Subject: Twelve-wire push-in distribution block

Our panel-building customers share out one potential in control cabinets with chains of wire bridges, which take time and come loose. We want a small push-in terminal block that joins twelve wires at one potential, any of which may be the feed. We expect to sell 500,000 a year.

Wires run from 0.14 to 4 mm², solid or stranded, stripped 8 to 10 mm. Ferrules go up to 2.5 mm², with collars 4.7 mm across. Solid and ferruled wires must go in from above by hand. Loose strands, and taking any wire out, may need the fitter's 0.6 x 3.5 mm screwdriver, at 35 N or less and without touching live metal. Wires are changed with the circuit dead. A 2.5 mm² wire must hold a pull of 50 N, a 4 mm² wire 60 N. Nothing may need retightening. A 1.5 mm tester tip must reach the potential with all wires in, and our 3.5 mm label strip needs a place.

Ratings: 450 V, 24 A in any port, 48 A in all, 6 kV surge, pollution degree 3. Cabinet air is -25 to +55 °C, and the rise may be 45 K. Plastics must be V-0.

The block may be 32 mm wide, 38 mm long and 27 mm high over everything. It snaps into our rail adapter, which grips two long ledges, 24.5 mm over both and 1 mm high, on a foot 21.8 mm wide, with free room up to 2.2 mm. It also gangs end to end with blocks we already sell. One end carries an upright dovetail 2.4 mm wide and 1.3 mm proud, the other a low one 3.3 mm wide, 2.3 mm high and 1.3 mm proud. Each end has the groove for its neighbour's.

Works cost should stay under €0.90, assembled. We are an ordinary connector maker with a toolroom, turning, die casting, presses, wire forming, moulding and assembly lines, and use outside platers and heat treaters.

# The design

**Twelve wires in 38 mm**

The ferrule collar sets the spacing. It is 4.7 mm across, so a port has to be about 5.3 mm wide at its mouth. Twelve ports in one row come to some 65 mm with the dovetails, far over the 38 mm allowed, so I use two rows of six. Even then, separate round ports with 0.7 mm walls need a pitch of 6.0 mm: 5 x 6.0 + 5.3 + two end walls of 0.6 + two dovetails of 1.3 is 39.1 mm. I let the ports of a row run into each other instead. All twelve wires are at one potential, so nothing has to be insulated between them. The pitch drops to 5.15 mm, which leaves 0.45 mm between collars (about 0.27 mm beside the end ports), and the body is 31.5 mm long.

Below the merged mouths each wire gets its own funnel, which narrows to a square throat of 2.9 mm. The funnel starts 12.2 mm above the mounting face, and a collar goes down to that level.

Across the width, wires stand outside and releases inside. The marking channel and the test opening take the middle. The housing comes to 28.6 mm.

**Where the clamp force closes**

A screw would need a tool for every wire and a retightening round later, so each port gets a spring. The question is what the spring pushes against. If it braces itself on the housing, the contact force depends on polyamide at up to 100 °C, and the plastic creeps. A separate steel cage round each clamp avoids that, but adds twelve pieces a block, six million a year, and the cost aim rules it out.

I make the busbar do the job. It is a channel of 1 mm hard copper ETP, tinned. Each wire lies against the inner face of an outer wall, 11.1 mm from the middle. For each port a tongue is lanced out of the floor and bent up, and the spring's heel leans on it. Force runs from wall through wire, spring and tongue back into the same copper, with no plastic between.

The floor and its bend are open under each wire. Otherwise the 0.8 mm inside radius of the bend would lift the wire's tip off the wall. The wire stops on the base's floor, 4.8 mm below the spring's edge when the port is empty. The wall's top flares out by 20 degrees, so that its rim lies outside the throat and can't catch a strand.

For current I set myself a guide of 3.5 A/mm². Over a window the wall has 3.7 mm of height and 1.65 mm of flare, so 5.35 mm² of section. A feed of 24 A at an end port gives 4.5 A/mm². The five webs across the floor have 5 x 2.15 = 10.75 mm², and carry 4.5 A/mm² if all 48 A cross and share them evenly. Strip of 1.3 mm would meet the guide, but takes 30% more of the dearest metal in the block. The floor loses little: 22 mm of path through 10.75 mm² is about 0.036 milliohm, or 0.08 W at 48 A. For the whole block I reckon 0.77 W. I draw 1 mm until the rise is measured.

**The spring**

The spring is 0.45 mm stainless spring steel 301, in a very hard temper. The heel stands on the tongue with an eye over a peg. The strip then leans back, turns through a loop of 1.8 mm inside radius and comes down as a free leg. The leg ends in a ramp, 35 degrees below level, whose cut edge rests on the copper. A wire pushed in bends the ramp down and slides past. A wire pulled back makes the edge bite.

The loop is widest, at 4 mm, and the leg below it narrows to 2.1 mm, so that the two share the bending. Unloaded, the loop stands 4 degrees wider than fitted. I estimate 4 N on the wall with the port empty and 12 to 13 N on a 4 mm² wire, both to be measured.

In a pull of 60 N the peg, 1.2 mm across, sees 60 / 1.13 = 53 MPa in shear. The housing's roof has a cradle 0.1 mm off each loop, which takes its share once the spring lifts.

**Letting a wire go**

A plain slot beside each wire would be the cheapest release, but the blade would then touch the live spring. So every port has a plastic button. Its stem passes outside the loop and presses a shelf on the leg. Its stroke is 2.25 mm, ended by the head landing on the floor of its shaft, which limits the strain in the spring. The leg turns about 17 degrees round the back of the loop. The gripping edge lies 10.3 mm out from there and 7.6 mm below, so it moves 0.45 + 2.2, about 2.65 mm. With the strip's own bending I estimate 2.8 mm, to be measured.

The spring also returns the button, and a barb under a lip in the housing keeps it in. The barb has 0.53 mm of catch. A bare stem would have 0.44 mm of room toward the loop, nearly all of that catch, so I put a hump on it that leaves 0.07 mm.

**Moulding and stamping**

At half a million blocks, moulds and progressive tools pay for themselves. Housing and base are PA6 V0, tough enough to snap together and good against tracking. Cores from above and below form the housing, with slides for the upright outside; drafts are 0.5 degree. Its walls are 0.7 mm at the sides and 0.6 mm at the ends. The buttons are PBT-GF30 V0, which hardly swells in damp air and so keeps its 0.15 mm of play a side. One button and one spring serve both rows, turned half round.

The busbar comes from a progressive die and is tinned afterwards. The spring is stamped and formed on a multi-slide, with bends of four thicknesses inside, then stress relieved. It isn't tumbled, since that would blunt the edge.

No screws are bought or driven. Twelve catches on the base snap into windows in the housing. The corners of the housing are stiff, so the four end catches are shorter and pass through shallow grooves.

**Order of assembly**

The busbar drops into the base's tray. Each spring is squeezed and pushed down between tongue and wall until its eye snaps over the peg, and its preload holds it there. The housing goes on from above; pointed ribs between the wires line the springs up and hold the busbar down with 0.1 mm of play. The twelve buttons click in last. Then every button is stroked and continuity tested.

**Checked against the request**

- Size: met, 28.6 x 34.1 x 24.5 mm with dovetails and buttons, against 32 x 38 x 27 mm.
- Adapter and ganging faces: met on the drawing (ledges 24.5 mm, foot 21.8 mm, dovetails 2.4 and 3.3 mm wide, as asked); to be tried with the neighbours' tolerances.
- Wire range: the throat passes 4 mm². The opening, 2.65 mm worked and 2.8 mm estimated, is marginal for a stranded 4 mm² conductor, up to 2.7 mm across. To be tested; if it is too tight, the button's stroke must grow. Pushing wires in by hand isn't shown; the force at the ramp must be worked out.
- Stripping 8 to 10 mm: at 10 mm the wire reaches the floor. At 8 mm, insulation over 3.5 mm thick seats in the funnel first; with 4.2 mm insulation the wire stops about half a millimetre short of the floor, still past the edge. Met.
- Ferrule collars: met, 4.7 mm in 5.1 mm at the funnel; in the four end ports the collar sits 0.2 mm off the axis.
- Screwdriver force: estimated at 17 to 25 N against 35 N; to be tested. The blade touches only plastic: met.
- Pull of 50 and 60 N: to be tested, and the weakest point. I estimate over 1600 MPa in the spring, and some 1950 MPa at the inside of its curve, against a tensile strength from 1700 MPa, so a slight set is likely. The spring's loop and waist must be reshaped to lower this before release. The biting edge also bends the tongue, by an amount still to be worked out.
- No retightening: there are no screws, but a lasting clamp force isn't shown. The spring's set after full strokes and its relaxation at 100 °C must be checked on first parts.
- Tester and label: met. The probe opening narrows to 1.7 mm for the 1.5 mm tip and ends on a spring loop; the channel floor is 3.6 mm wide for the 3.5 mm strip.
- 450 V and 6 kV: I need 5.5 mm through air and 6.3 mm along plastic of CTI 600, which the PA6 grade must have. From the busbar over the base's rim and down to a catch window is 0.4 + 0.75 + 5.0 + 0.7, about 6.8 mm. Met with the buttons up. With one pressed, the blade comes within about 4.5 mm of the spring, which is acceptable only because wires are changed dead.
- Current: my guide of 3.5 A/mm² is missed, at 4.5 or more. Two feeds side by side load the wall more, a sum still to be done. The 45 K rise is to be tested; if it is exceeded, the strip must go to 1.3 mm. The snaps' hold at -25 °C needs a test too.
- V-0: the grades chosen are rated so, but not shown to be at 0.45 mm, the thinnest housing wall. The supplier's listing must cover that thickness.
- Cost: not costed, so the €0.90 is open until parts, plating and assembly are priced. The lanced tongues, the thin busbar, the shared spring and button and the snap joints serve it.

Two more points stay open. Over a thick wire a button may rest about 1 mm low, and the insulation distances must be worked out for that position. And the housing wall is only 0.45 mm at the end catch grooves and under the dovetail groove, so the mould's filling must be worked out there before tooling.

design.py (build123d, millimetres) builds the pieces and their assembly, and ends with product, the parts list, where each made piece names the folder of its shop programs. Its other words: bodies: what moves as one, the first standing still; joins: how the copies of a body hold; joints: a tree, each at 0 in the pose drawn; flexible: thin and springy; stops: copies that meet at the end of a range; followers: pushed along until they touch; order: each copy with the way it comes from, and how far; show: about six seconds of the product at work; limbs: a latch, tab or flap that bends as part of its piece; yearly: how many are made in a year; spec: the ratings, loads, sizes and flows of such a product; tools: tool points with their payload.

FILE: design.py
"""Push-in distribution block: twelve spring clamps on one busbar; 450 V, 24 A, wire 0.14 to 4 mm2."""
from math import copysign, cos, radians, sin, sqrt, tan

from build123d import *


WIDTH, LENGTH, HEIGHT = 28.6, 31.5, 24.4
PORTS, PITCH = 6, 5.15
DRAFT, STEP = 0.5, 0.05  # degrees; a small step between faces
PLAY, RUN, GAP = 0.1, 0.15, 0.2  # room a side: mouldings that sit, mouldings that slide or latch, bent metal
ROW = [(k - (PORTS - 1) / 2) * PITCH for k in range(PORTS)]
CLAMPS = [Location((0, y, 0), (0, 0, turn)) for turn in (0, 180) for y in ROW]  # right row, then left

# Housing, outside
CROWN_X, CROWN_R, EDGE_R, RIM_R = 6.9, 13.5, 0.25, 0.15
CHANNEL_X, CHANNEL_W, CHANNEL_DEEP = 0.7, 3.9, 0.35
SKIRT_Z, SLOT_Z, FOOT_W = 0.5, 2.2, 21.8
RECESS_X, RECESS_Z, RECESS, RECESS_DEEP = 4.95, 20.8, 3.2, 0.4
DETENT_W, DETENT_H, DETENT_OUT = 2.6, 2, 0.23  # the dovetail's play gives 0.18 of it
PANEL_Y, PANEL_Z, PANEL_W, PANEL_H, PANEL_DEEP = 10, 13.1, 5.6, 12.2, 0.05
WINDOW_W, WINDOW_TOP = 1.6, 5.3
SILLS = [3.2] + [2.95] * (PORTS - 2) + [3.2]
PORT_X, PORT_D, CORNER_R = 10.05, 5.3, 1.5
BRIDGE_W, BRIDGE_Z, CUSP_GAP, CUSP_R = 2.7, 19, 2.2, 0.35
TEST_X, TEST_W, TEST_L = -2.35, 2.6, 1.9
TAIL_W, TAIL_FLARE, TAIL_OUT, TAIL_LAND = 2.4, 0.5, 1.3, 0.4
TAIL_TOP, TAIL_Z, TAIL_CHAMFER = 23.6, 18.7, 0.35
TIP_Z, TIP_W, TIP_OUT = 16.9, 1.1, 0.7

# Housing, inside
ROOM_W, ROOM_L, ROOM_R, DECK_Z, LEAD_IN = 27.2, 30.3, 0.5, 10.5, 0.25
FUNNEL_Z = 12.2  # down to here a port takes the collar of a 2.5 mm2 ferrule, DIN 46228-4, 4.7 across
THROAT_X, THROAT, THROAT_R = 9.75, 2.9, 0.35  # passes gauges A3 (2.8 x 2.4) and B3 (2.7) of IEC 60947-1
GUIDE_X, GUIDE_Z, GUIDE_T, RIB_CHAMFER = 5.7, 9.9, 2, 0.7
SPINE_Z, POCKET_W, POCKET_L, POCKET_Z = 15.4, 4.4, 3.2, 22.8

# Busbar, of hard copper
BAR_T, BAR_R, BAR_Z, CONTACT_X = 1, 0.8, 3, 11.1
WALL_H, FLARE_L, FLARE_ANGLE = 5.5, 1.2, 20
TONGUE_X, TONGUE_W, TONGUE_H = 2.5, 2.65, 5
PEG_D, PEG_H, PEG_Z = 1.2, 0.6, 3.5
BAR_L, BAR_BEND = ROW[-1] - ROW[0] + TONGUE_W, BAR_R + BAR_T
BAR_K, TRAY_W = 0.38, 25.2  # neutral fibre; the bar's room in the base
LANCE_X = TONGUE_X + TONGUE_H - 2 * BAR_BEND + radians(90) * (BAR_R + BAR_K * BAR_T)  # where a tongue was cut from the floor

# Clamp spring, of strip EN 10151 1.4310 +C1700; it presses 4 N empty, 11 N on 2.5 mm2 and 12 N on 4 mm2
SPRING_T, SPRING_R, PRELOAD, SWING = 0.45, 1.8, 4, 17
HEEL_W, LOOP_W, WAIST_W, LEG_W = 2.55, 4, 2.1, 2.7
LEAN, WAIST_ANGLE, SHELF_ANGLE, RAMP_ANGLE = 30, 104, 11, 35  # the back from upright; the others below level
RUNS = [(7.5, HEEL_W, -LEAN),  # heel, on the tongue: length, width at its end, the bend that follows
        (2.8, LOOP_W, LEAN + 90 + WAIST_ANGLE),  # back, then the loop
        (2.55, WAIST_W, SHELF_ANGLE - WAIST_ANGLE),  # waist, tapered to share the bending with the loop
        (3, LEG_W, RAMP_ANGLE - SHELF_ANGLE)]  # shelf for the button; the ramp for the wire follows
MID_R, EYE_D = SPRING_R + SPRING_T / 2, PEG_D + STEP
SEAT = Pos(TONGUE_X + SPRING_T / 2, 0, BAR_Z + STEP) * Rot(Y=-90 - LEAN)
STARTS = [Rot(Y=LEAN)]  # of each straight, in the middle of the strip; the back lies along x
for run, _, bend in RUNS:
    centre = Pos(Z=copysign(MID_R, bend))
    STARTS.append(STARTS[-1] * Pos(run, 0) * centre.inverse() * Rot(Y=bend) * centre)
LOOP, SHELF = (SEAT * STARTS[2] * Pos(Z=-MID_R)).position, (SEAT * STARTS[3] * Pos(Z=SPRING_T / 2)).position
RAMP_L = (CONTACT_X - (SEAT * STARTS[4] * Pos(Z=SPRING_T / 2)).position.X) / cos(radians(RAMP_ANGLE))
RUNS.append((RAMP_L, LEG_W, 0))

# Button
BUTTON_X, BUTTON_Z, HEAD = 4.85, HEIGHT + 0.1, 3.6
NOTCH_W, NOTCH_DEEP, NOTCH_ANGLE = 1.7, 0.45, 50
BLADE_W, BLADE_DEEP, HOLLOW_D, DISH_R, DISH_DEEP = 0.8, 0.6, 2, 2.5, 0.15
FLAT_H, HEAD_H, STROKE = 1.2, 2.2, 2.25
STEM_X, STEM_T, STEM_W, NECK_T, NECK_H = 6.6, 1.1, 2.4, 2, 4
BARB, BARB_W, BARB_LAND, BARB_H, LIP_Z = 0.6, 0.8, 0.3, 1, 11.2
HUMP, HUMP_L, HUMP_Z = 0.4, 2.4, 14.5
NOSE_R, NOSE_ANGLE = 0.4, 25
NOSE_X, STOP_Z = STEM_X - NOSE_R, BUTTON_Z - HEAD_H - STROKE
NOSE_Z = SHELF.Z + NOSE_R / cos(radians(SHELF_ANGLE)) - (NOSE_X - SHELF.X) * tan(radians(SHELF_ANGLE))

# Base
BASE_W, BASE_L = ROOM_W - 2 * PLAY, ROOM_L - 2 * PLAY
RELIEF_W, RELIEF_Z = 17, 9.5
LEDGE_W, LEDGE_H, LEDGE_R = 24.5, 1, 1
LUG_W, LUG_H, SOCKET_W, SOCKET_H = 5.8, 3.15, 3.3, 2.4
CATCH_TIPS = [14.05] + [14.2] * (PORTS - 2) + [14.05]
CATCH_LAND, CATCH_ANGLE = 0.55, 30
CORING_W, CORING_L, CORING_X = 9.2, 4, 5.2


def level(z):
    return Plane.XY.offset(z)


def head_outline(play=0):
    """A button's head, with its guide notch toward the middle of the block."""
    with BuildSketch() as head:
        Rectangle(HEAD, HEAD)
        with Locations((-HEAD / 2, 0)):
            Trapezoid(NOTCH_W, NOTCH_DEEP, NOTCH_ANGLE, rotation=-90, align=(Align.CENTER, Align.MIN), mode=Mode.SUBTRACT)
        if play:
            offset(amount=play, kind=Kind.INTERSECTION)
    return head.sketch


def tail_outline(width, play=0):
    """The dovetail's section, standing out toward -y."""
    neck, half, out = width / 2 - TAIL_FLARE + play, width / 2 + play, TAIL_OUT + play
    side = [(half, -out), (half, TAIL_LAND - TAIL_OUT), (neck, 0)]
    with BuildSketch() as section:
        Polygon(*side, *[(-x, y) for x, y in reversed(side)], align=None)
    return section.sketch


def dovetail(top, play=0):
    """The pointed dovetail that gangs two blocks; with play, its groove."""
    with BuildPart() as tail:
        for z, w, out in (TIP_Z - play, TIP_W, TIP_OUT), (TAIL_Z, TAIL_W, TAIL_OUT), (top, TAIL_W, TAIL_OUT):
            with BuildSketch(level(z)):
                Rectangle(w + 2 * play, out + play, align=(Align.CENTER, Align.MAX))
        loft(ruled=True)
        extrude(tail_outline(TAIL_W, play), amount=top, mode=Mode.INTERSECT)
        if not play:
            chamfer(tail.edges().group_by(Axis.Z)[-1].sort_by(Axis.Y)[:3], TAIL_CHAMFER)
    return tail.part


def housing_room():
    """The housing's hollow: room for the base, and a tunnel for each row of loops above it"""
    cradle, lane = SPRING_R + SPRING_T + PLAY, THROAT_X - THROAT / 2
    roof, rib_w = LOOP.Z + cradle, CONTACT_X - RUN - GUIDE_X - PLAY
    spine = (LOOP.X - sqrt(cradle**2 - (SPINE_Z - LOOP.Z) ** 2), SPINE_Z)
    with BuildPart() as room:
        with BuildSketch():
            RectangleRounded(ROOM_W, ROOM_L, ROOM_R)
        extrude(amount=POCKET_Z, taper=DRAFT)
        with BuildSketch(Plane.XZ):  # the roof cradles a loop only while its wire is pulled
            with BuildLine():
                Polyline(spine, (0, SPINE_Z), (0, 0), (WIDTH, 0), (WIDTH, DECK_Z), (lane - PLAY, DECK_Z),
                         (GUIDE_X + GUIDE_T, GUIDE_Z), (GUIDE_X, GUIDE_Z), (GUIDE_X - PLAY, roof), (LOOP.X, roof))
                TangentArc((LOOP.X, roof), spine, tangent=(-1, 0))
            make_face()
            mirror(about=Plane.YZ)
        extrude(amount=LENGTH, both=True, mode=Mode.INTERSECT)
        with BuildSketch():  # the end walls lead the outer springs in
            Rectangle(FOOT_W + 2 * SKIRT_Z, ROOM_L + 2 * LEAD_IN)
        extrude(amount=SKIRT_Z, taper=30)
        with BuildSketch():  # grooves ease the end catches past the stiff corners
            with GridLocations(0, ROW[-1] - ROW[0], 1, 2):
                RectangleRounded(ROOM_W + 2 * LEAD_IN, WINDOW_W + PLAY, RIM_R)
        extrude(amount=SILLS[0] + CATCH_LAND, taper=DRAFT)
        with BuildPart(mode=Mode.SUBTRACT) as ribs:  # pointed ribs line the springs up, guide the wires and hold the busbar down
            with BuildSketch(level(DECK_Z)):
                with GridLocations(2 * (CONTACT_X - RUN) - rib_w, PITCH, 2, PORTS - 1):
                    Rectangle(rib_w, PITCH - THROAT - STEP)
            extrude(amount=BAR_Z + BAR_T + PLAY - DECK_Z, taper=DRAFT)
            chamfer(ribs.edges().group_by(Axis.Z)[0], RIB_CHAMFER)
        for y in ROW:  # grooves for the buttons' barbs, flared to lead them back in after a stroke
            for z, play in (GUIDE_Z, RUN + GAP), (LIP_Z, RUN):
                with BuildSketch(level(z)):
                    with Locations((0, y)):
                        Rectangle(2 * (STEM_X + BARB + play), BARB_W + 2 * play)
            loft(ruled=True)
        with BuildSketch(level(LOOP.Z)):  # the top is cored out between the cradles
            with GridLocations(0, PITCH, 1, PORTS - 1):
                RectangleRounded(POCKET_W, POCKET_L, CUSP_R)
            with Locations((POCKET_W / 4, ROW[0] - POCKET_L / 4)):
                RectangleRounded(POCKET_W / 2, POCKET_L / 2, CUSP_R)
            with Locations((TEST_X, ROW[0])):  # the test opening keeps its wall
                SlotOverall(TEST_W + LENGTH - ROOM_L, TEST_L + LENGTH - ROOM_L, mode=Mode.SUBTRACT)
        extrude(amount=POCKET_Z - LOOP.Z, taper=DRAFT)
    return room.part


def wire_entries():
    """The right row of round ports, which run into each other down to their funnels; the end walls flatten the outer two."""
    foot = PORT_D - 2 * (HEIGHT - FUNNEL_Z) * tan(radians(DRAFT)) - PLAY
    with BuildPart() as funnel:
        with BuildSketch(level(FUNNEL_Z)):
            RectangleRounded(foot, foot, foot / 2 - STEP)
        with BuildSketch(level(DECK_Z)):
            with Locations((THROAT_X - PORT_X, 0)):
                RectangleRounded(THROAT, THROAT, THROAT_R)
        loft(ruled=True)
    with BuildPart() as entries:
        with GridLocations(0, PITCH, 1, PORTS):
            add(funnel.part)
        with BuildSketch(level(FUNNEL_Z)):
            RectangleRounded(PORT_D, ROOM_L - PORT_D + foot, CORNER_R)
        extrude(amount=-FUNNEL_Z, taper=DRAFT, mode=Mode.INTERSECT)
        for gap, floor, cusp in (CUSP_GAP, FUNNEL_Z, RIM_R), (BRIDGE_W, BRIDGE_Z, CUSP_R):  # the wider gap takes a bridge
            with BuildSketch(level(HEIGHT)) as mouth:
                with GridLocations(0, PITCH, 1, PORTS):
                    Circle(PORT_D / 2)
                Rectangle(gap, ROW[-1] - ROW[0])
                Rectangle(WIDTH, ROOM_L, mode=Mode.INTERSECT)
                ends = mouth.vertices().group_by(Axis.Y)
                fillet(ends[0] + ends[-1], CORNER_R)
                fillet([v for v in mouth.vertices() if abs(abs(v.X) - gap / 2) < 0.001], cusp)
            extrude(amount=floor - HEIGHT, taper=DRAFT)
    return Pos(PORT_X, 0) * entries.part


def make_housing():
    near, right = Plane.XZ.offset(LENGTH / 2), Plane.YZ.offset(WIDTH / 2)
    eave = HEIGHT - CROWN_R + sqrt(CROWN_R**2 - (WIDTH / 2 - CROWN_X) ** 2)
    room, entries, shaft = housing_room(), wire_entries(), head_outline(RUN)
    tail, groove = dovetail(TAIL_TOP), dovetail(HEIGHT, PLAY)
    with BuildPart() as housing:
        with BuildSketch(Plane.XZ):
            with BuildLine():
                Polyline((CROWN_X, HEIGHT), (0, HEIGHT), (0, 0), (WIDTH / 2, 0), (WIDTH / 2, eave))
                TangentArc((CROWN_X, HEIGHT), (WIDTH / 2, eave), tangent=(1, 0))
            make_face()
            mirror(about=Plane.YZ)
        extrude(amount=LENGTH / 2, both=True)
        fillet([e for e in housing.edges() if e.center().Z > 1 and (abs(e.center().Y) > 1 or abs(e.center().X) > PORT_X)], EDGE_R)
        add(room, mode=Mode.SUBTRACT)
        with BuildSketch(Plane.XZ):  # marking channel, lug cut-outs, adapter slots, skirts
            with Locations((CHANNEL_X, HEIGHT)):
                Trapezoid(CHANNEL_W, CHANNEL_DEEP, 70, rotation=180, align=(Align.CENTER, Align.MIN))
            Rectangle(LUG_W + 2 * PLAY, 2 * (LUG_H + RUN))
            with GridLocations((ROOM_W + FOOT_W) / 2 - STEP, 0, 2, 1):
                Rectangle((ROOM_W - FOOT_W) / 2 - STEP, 2 * SLOT_Z)
            with GridLocations(WIDTH, 0, 2, 1):
                Rectangle(WIDTH - FOOT_W, 2 * SKIRT_Z)
        extrude(amount=LENGTH, both=True, mode=Mode.SUBTRACT)
        with PolarLocations(0, 2):
            add(entries, mode=Mode.SUBTRACT)
        crowns = [f for f in housing.faces().filter_by(GeomType.CYLINDER) if f.inner_wires()]
        fillet([e for f in crowns for e in f.inner_wires().edges()], RIM_R)
        with BuildSketch(level(HEIGHT)):  # button shafts; their floors end the stroke
            with Locations(*[place * Pos(BUTTON_X, 0) for place in CLAMPS]):
                add(shaft)
        extrude(amount=STOP_Z - HEIGHT, taper=DRAFT, mode=Mode.SUBTRACT)
        with BuildSketch(level(STOP_Z)):  # guides, which back each stem right down to its spring
            with GridLocations(2 * STEM_X - NECK_T, PITCH, 2, PORTS):
                Rectangle(NECK_T + 2 * RUN, STEM_W + 2 * GAP + STEP)
        extrude(amount=GUIDE_Z - STOP_Z, taper=DRAFT, mode=Mode.SUBTRACT)
        with BuildSketch(level(HEIGHT)):  # test opening, down to the first spring of the left row
            with Locations((TEST_X, ROW[0])):
                SlotOverall(TEST_W, TEST_L)
        extrude(amount=LOOP.Z - HEIGHT, taper=DRAFT, mode=Mode.SUBTRACT)
        with BuildSketch(right):  # catch windows
            for y, sill in zip(ROW, SILLS):
                with Locations((y, sill)):
                    Rectangle(WINDOW_W, WINDOW_TOP - sill, align=(Align.CENTER, Align.MIN))
        windows = extrude(amount=-(WIDTH - ROOM_W), taper=DRAFT, mode=Mode.SUBTRACT)
        mirror(windows, about=Plane.YZ, mode=Mode.SUBTRACT)
        with BuildSketch(right):  # panel for the rating
            with Locations((PANEL_Y, PANEL_Z)):
                Rectangle(PANEL_W, PANEL_H)
        extrude(amount=-PANEL_DEEP, mode=Mode.SUBTRACT)
        with BuildSketch(near):
            with Locations((-RECESS_X, RECESS_Z), (RECESS_X, RECESS_Z)):
                Rectangle(RECESS, RECESS)
        extrude(amount=-RECESS_DEEP, mode=Mode.SUBTRACT)
        with BuildSketch(Plane.YZ.offset(-RECESS_X), Plane.YZ.offset(RECESS_X)):  # detents for the next block's recesses
            with Locations((LENGTH / 2, RECESS_Z - RECESS / 2)):
                Polygon((0, 0), (DETENT_OUT, 2 * DETENT_OUT), (DETENT_OUT, 3 * DETENT_OUT), (0, DETENT_H), align=None)
        extrude(amount=DETENT_W / 2, both=True)
        add(tail.moved(Pos(0, -LENGTH / 2)))
        add(groove.moved(Pos(0, LENGTH / 2)), mode=Mode.SUBTRACT)
    return housing.part


def make_base():
    section, socket = tail_outline(SOCKET_W), tail_outline(SOCKET_W, PLAY)
    with BuildPart() as tail:  # for the next block's socket, pointed to find it
        for z, w, out in (0, SOCKET_W, TAIL_OUT), (SOCKET_H / 2, SOCKET_W, TAIL_OUT), (SOCKET_H - PLAY, SOCKET_W / 2, TIP_OUT):
            with BuildSketch(level(z)):
                Rectangle(w, out, align=(Align.CENTER, Align.MAX))
        loft(ruled=True)
        extrude(section, amount=SOCKET_H, mode=Mode.INTERSECT)
    with BuildPart() as base:
        with BuildSketch():
            RectangleRounded(BASE_W, BASE_L, ROOM_R)
        extrude(amount=DECK_Z - GAP, taper=DRAFT)
        with Locations((-FOOT_W, 0), (FOOT_W, 0)):
            Box(FOOT_W, LENGTH, 2 * SLOT_Z, mode=Mode.SUBTRACT)
        with BuildSketch():
            RectangleRounded(LEDGE_W, BASE_L, LEDGE_R)
        extrude(amount=LEDGE_H, taper=DRAFT)
        with BuildSketch(Plane.XZ):  # lugs
            RectangleRounded(LUG_W, LUG_H, EDGE_R, align=(Align.CENTER, Align.MIN))
        extrude(amount=LENGTH / 2, both=True)
        for y, sill, tip in zip(ROW, SILLS, CATCH_TIPS):  # catches
            root = BASE_W / 2 - PLAY
            with BuildSketch(Plane.XZ.offset(-y)):
                Polygon((root, sill), (tip, sill), (tip, sill + CATCH_LAND),
                        (root, sill + CATCH_LAND + (tip - root) / tan(radians(CATCH_ANGLE))), align=None)
                mirror(about=Plane.YZ)
            extrude(amount=WINDOW_W / 2 - PLAY, both=True)
        with BuildSketch(level(BAR_Z)):  # tray; its floor stops the wires, its rim gives over 6.3 of creepage
            Rectangle(TRAY_W, BAR_L + 2 * PLAY)
        extrude(amount=DECK_Z, taper=-DRAFT, mode=Mode.SUBTRACT)
        with BuildSketch(level(RELIEF_Z)):  # the end rims clear springs and stem guides
            Rectangle(RELIEF_W, LENGTH)
        extrude(amount=DECK_Z - RELIEF_Z, taper=-DRAFT, mode=Mode.SUBTRACT)
        with BuildSketch():  # the foot is cored out
            with GridLocations(2 * CORING_X, PITCH, 2, PORTS - 1):
                RectangleRounded(CORING_W, CORING_L, CUSP_R)
        extrude(amount=BAR_Z - LEDGE_H, taper=2 * DRAFT, mode=Mode.SUBTRACT)
        extrude(socket.moved(Pos(0, -LENGTH / 2) * Rot(Z=180)), amount=SOCKET_H, mode=Mode.SUBTRACT)
        add(tail.part.moved(Pos(0, LENGTH / 2) * Rot(Z=180)))
    return base.part


def upright(x, height):
    """Half the busbar's floor with a leg bent up from it, whose outer face stands at x."""
    with BuildSketch() as section:
        Rectangle(x, height, align=Align.MIN)
        fillet(section.vertices().group_by(Axis.Y)[0].sort_by(Axis.X)[-1], BAR_BEND)
        with Locations((0, BAR_T + height)):
            RectangleRounded(2 * (x - BAR_T), 2 * height, BAR_R, mode=Mode.SUBTRACT)
    return Plane.XZ * section.sketch


def make_busbar():
    """A channel with a lanced tongue for each spring: the clamp force closes from wall to tongue, in copper alone."""
    wall, tongue = upright(CONTACT_X + BAR_T, WALL_H), upright(TONGUE_X, TONGUE_H)
    with BuildPart() as busbar:
        extrude(wall, amount=BAR_L / 2, both=True)
        flare = Axis((CONTACT_X + BAR_BEND, 0, WALL_H), (0, 1, 0))  # the wall's edge leads the wire in
        rim = busbar.faces().sort_by(Axis.Z)[-1]
        revolve(rim, flare, FLARE_ANGLE)
        extrude(rim.rotate(flare, FLARE_ANGLE), amount=FLARE_L)
        with BuildSketch():  # the wires pass through the floor and its bend, and so lie flat on the wall
            for x, width in (TONGUE_X - BAR_BEND, TONGUE_W), (LANCE_X, THROAT + PLAY):
                with Locations(*[(x, y) for y in ROW]):
                    Rectangle(WIDTH, width, align=(Align.MIN, Align.CENTER))
        extrude(amount=BAR_BEND, mode=Mode.SUBTRACT)
        for y in ROW:
            extrude(Pos(0, y) * tongue, amount=TONGUE_W / 2, both=True)
        for x, mode in (TONGUE_X, Mode.ADD), (TONGUE_X - BAR_T, Mode.SUBTRACT):  # half-sheared pegs hold the springs against a pull
            with BuildSketch(Plane.YZ.offset(x)):
                with Locations(*[(y, PEG_Z) for y in ROW]):
                    Circle(PEG_D / 2)
            extrude(amount=PEG_H, mode=mode)
        mirror(about=Plane.YZ)
    return busbar.part


def make_spring():
    """As fitted, from the end of its heel; unloaded, the loop stands PRELOAD degrees wider."""
    with BuildPart() as spring:
        start = HEEL_W
        for place, (length, end, turn) in zip(STARTS, RUNS):
            with BuildSketch(place):
                Polygon((0, -start / 2), (length, -end / 2), (length, end / 2), (0, start / 2), align=None)
            extrude(amount=SPRING_T / 2, both=True)
            if turn:
                with BuildSketch(place * Pos(length, 0) * Rot(Y=90)):
                    Rectangle(SPRING_T, end)
                axis = (place * Pos(length, 0, -copysign(MID_R, turn))).y_axis
                revolve(axis=axis if turn > 0 else -axis, revolution_arc=abs(turn))
            start = end
        with BuildSketch(STARTS[0] * Pos(PEG_Z - STEP, 0)):  # eye for the peg
            Circle(EYE_D / 2)
        extrude(amount=SPRING_T, both=True, mode=Mode.SUBTRACT)
    return spring.part


def make_button():
    """About the middle of its top face."""
    head, outer, lip = head_outline(), STEM_X - BUTTON_X, LIP_Z - BUTTON_Z
    point = NOSE_Z - BUTTON_Z - NOSE_R / tan(radians(NOSE_ANGLE / 2))
    with BuildPart() as button:
        with BuildSketch(Plane.XZ) as stem:  # the stem passes the spring's loop and ends in a sloped nose
            Polygon((outer, point), (outer, -HEAD_H), (outer - NECK_T, -HEAD_H), (outer - STEM_T, -HEAD_H - NECK_H),
                    (outer - STEM_T, point + STEM_T / tan(radians(NOSE_ANGLE))), align=None)
            fillet(stem.vertices().sort_by(Axis.Y)[0], NOSE_R)
        with BuildSketch(Plane.XZ):  # a hump bears on the spring's loop, so that the barb can't swing off its lip
            with BuildLine():
                chord = Line(*[(outer - STEM_T, HUMP_Z - BUTTON_Z + end * HUMP_L / 2) for end in (-1, 1)])
                SagittaArc(chord @ 0, chord @ 1, HUMP)
            make_face()
        extrude(amount=STEM_W / 2, both=True)
        with BuildSketch(Plane.XZ):  # the stem bends until this barb springs under the housing's lip
            Polygon((outer, lip - BARB_H), (outer + BARB, lip - BARB_LAND), (outer + BARB, lip), (outer, lip), align=None)
        extrude(amount=BARB_W / 2, both=True)
        extrude(head, amount=-HEAD_H)
        with Locations((0, HEAD / 2, -HEAD_H)):  # a flat keeps the gate's mark off the shaft
            Box(2 * HEAD, 2 * RUN, 2 * FLAT_H, mode=Mode.SUBTRACT)
        with BuildSketch() as slot:  # for a screwdriver blade of 0.6 x 3.5, or a point
            Circle(HOLLOW_D / 2)
            Rectangle(BLADE_W, 2 * HEAD)
            fillet(slot.vertices().filter_by_position(Axis.Y, -outer, outer), CUSP_R)
        extrude(amount=-BLADE_DEEP, mode=Mode.SUBTRACT)
        with Locations((0, 0, DISH_R - BLADE_DEEP - DISH_DEEP)):
            dish = Sphere(DISH_R, rotation=(90, 0, 0), mode=Mode.PRIVATE)
        add(dish.split(level(-BLADE_DEEP), Keep.BOTTOM), mode=Mode.SUBTRACT)
    return button.part


if __name__ == "__main__":
    spring, button = make_spring(), make_button()
    assembly = Compound(children=[
        Location() * make_base(),  # Base-1
        Location((0, 0, BAR_Z)) * make_busbar(),  # Busbar-1
        *[place * SEAT * spring for place in CLAMPS],  # Clamp spring
        Location() * make_housing(),  # Housing-1
        *[place * Location((BUTTON_X, 0, BUTTON_Z)) * button for place in CLAMPS],  # Button
    ])

EACH = range(1, 2 * PORTS + 1)
ROOT = STARTS[1] * Pos(RUNS[1][0], 0, -MID_R) * Rot(Y=40) * Pos(Z=MID_R)  # on the loop, 40 degrees past the back
product = {
    "name": "Push-in distribution block, 12 connections",
    "yearly": 500000,
    "pieces": {
        "Housing": {"folder": "housing", "material": "PA6 V0", "finish": "#f3e63c plastic"},
        "Base": {"folder": "base", "material": "PA6 V0", "finish": "#b4b4b2 plastic"},
        "Button": {"folder": "button", "material": "PBT-GF30 V0", "finish": "#ee8a22 plastic"},
        "Busbar": {"folder": "busbar", "material": "copper ETP", "finish": "tin"},
        "Clamp spring": {"folder": "spring", "material": "stainless spring steel 301", "finish": "stainless steel", "flexible": True},
    },
    "bodies": {"block": ["Base-1", "Housing-1", "Busbar-1"], **{f"button {n}": [f"Button-{n}"] for n in EACH}},
    # A button's snap only keeps it in; it still slides
    "joins": [["Housing-1", "Base-1", "snap"], *[[f"Button-{n}", "Housing-1", "snap"] for n in EACH],
              *[[f"Clamp spring-{n}", "Busbar-1", "snap"] for n in EACH]],
    "joints": [{"name": f"press {n}", "type": "slide", "on": "block", "moves": f"button {n}", "axis": [0, 0, -1], "range": [0, STROKE],
                "at": (place * Pos(BUTTON_X, 0, BUTTON_Z - HEAD_H)).position} for n, place in zip(EACH, CLAMPS)],
    "stops": [{"joint": f"press {n}", "at": end, "between": [f"Button-{n}", "Housing-1"]} for n in EACH for end in (0, STROKE)],
    "limbs": [{"name": f"leg {n}", "of": f"Clamp spring-{n}", "box": [[-HEIGHT, -LOOP_W, -WIDTH], [HEIGHT, LOOP_W, ROOT.position.Z]],
               "at": (place * SEAT * ROOT).position, "axis": place.y_axis.direction, "range": [0, SWING]}
              for n, place in zip(EACH, CLAMPS)],
    "followers": [{"joint": f"leg {n}", "between": [f"leg {n}", f"Button-{n}"], "toward": -1} for n in EACH],
    "order": [
        {"put": ["Base-1"]},
        {"put": ["Busbar-1"], "from": [0, 0, 1], "travel": 20},
        {"put": [f"Clamp spring-{n}" for n in EACH], "from": [0, 0, 1], "travel": 20},  # squeezed, until the eye snaps over the peg
        {"put": ["Housing-1"], "from": [0, 0, 1], "travel": 20},
        {"put": [f"Button-{n}" for n in EACH], "from": [0, 0, 1], "travel": 15},
    ],
    "show": [{"move": {f"press {n}": way for n in group}, "seconds": 0.75}
             for group in ([1], [8], EACH[:PORTS], EACH[PORTS:]) for way in (STROKE, 0)],
    "spec": {"size": [WIDTH, LENGTH + 2 * TAIL_OUT, BUTTON_Z], "grams": 22.9, "volts": 450, "amps": 24, "hz": 50, "ka": 0.3,
             "bil_kv": 6, "watts_lost": 0.77, "cooling": "AN", "ip": 20,
             "mates": [["Housing-1", "wire gauge A3"], ["Housing-1", "ganging dovetail"], ["Base-1", "adapter ledges"]],
             # The buttons free the wires; the block itself is freed at its adapter
             "swap": {"pull": [0, 0, 1], "grip": "Housing-1", "release": "buttons", "live": False, "tools": True},
             "work": [{"drive": "press 1", "by": "hand", "out": "leg 1", "travel": 16}],  # by a screwdriver; the clamp opens 2.8
             "loads": [{"joint": "press 1", "newtons": 40},
                       {"on": "Busbar-1", "newtons": 60, "way": [0, 0, 1], "at": [CONTACT_X, ROW[2], BAR_Z + PEG_Z]}]},  # pull on a 4 mm2 wire
}
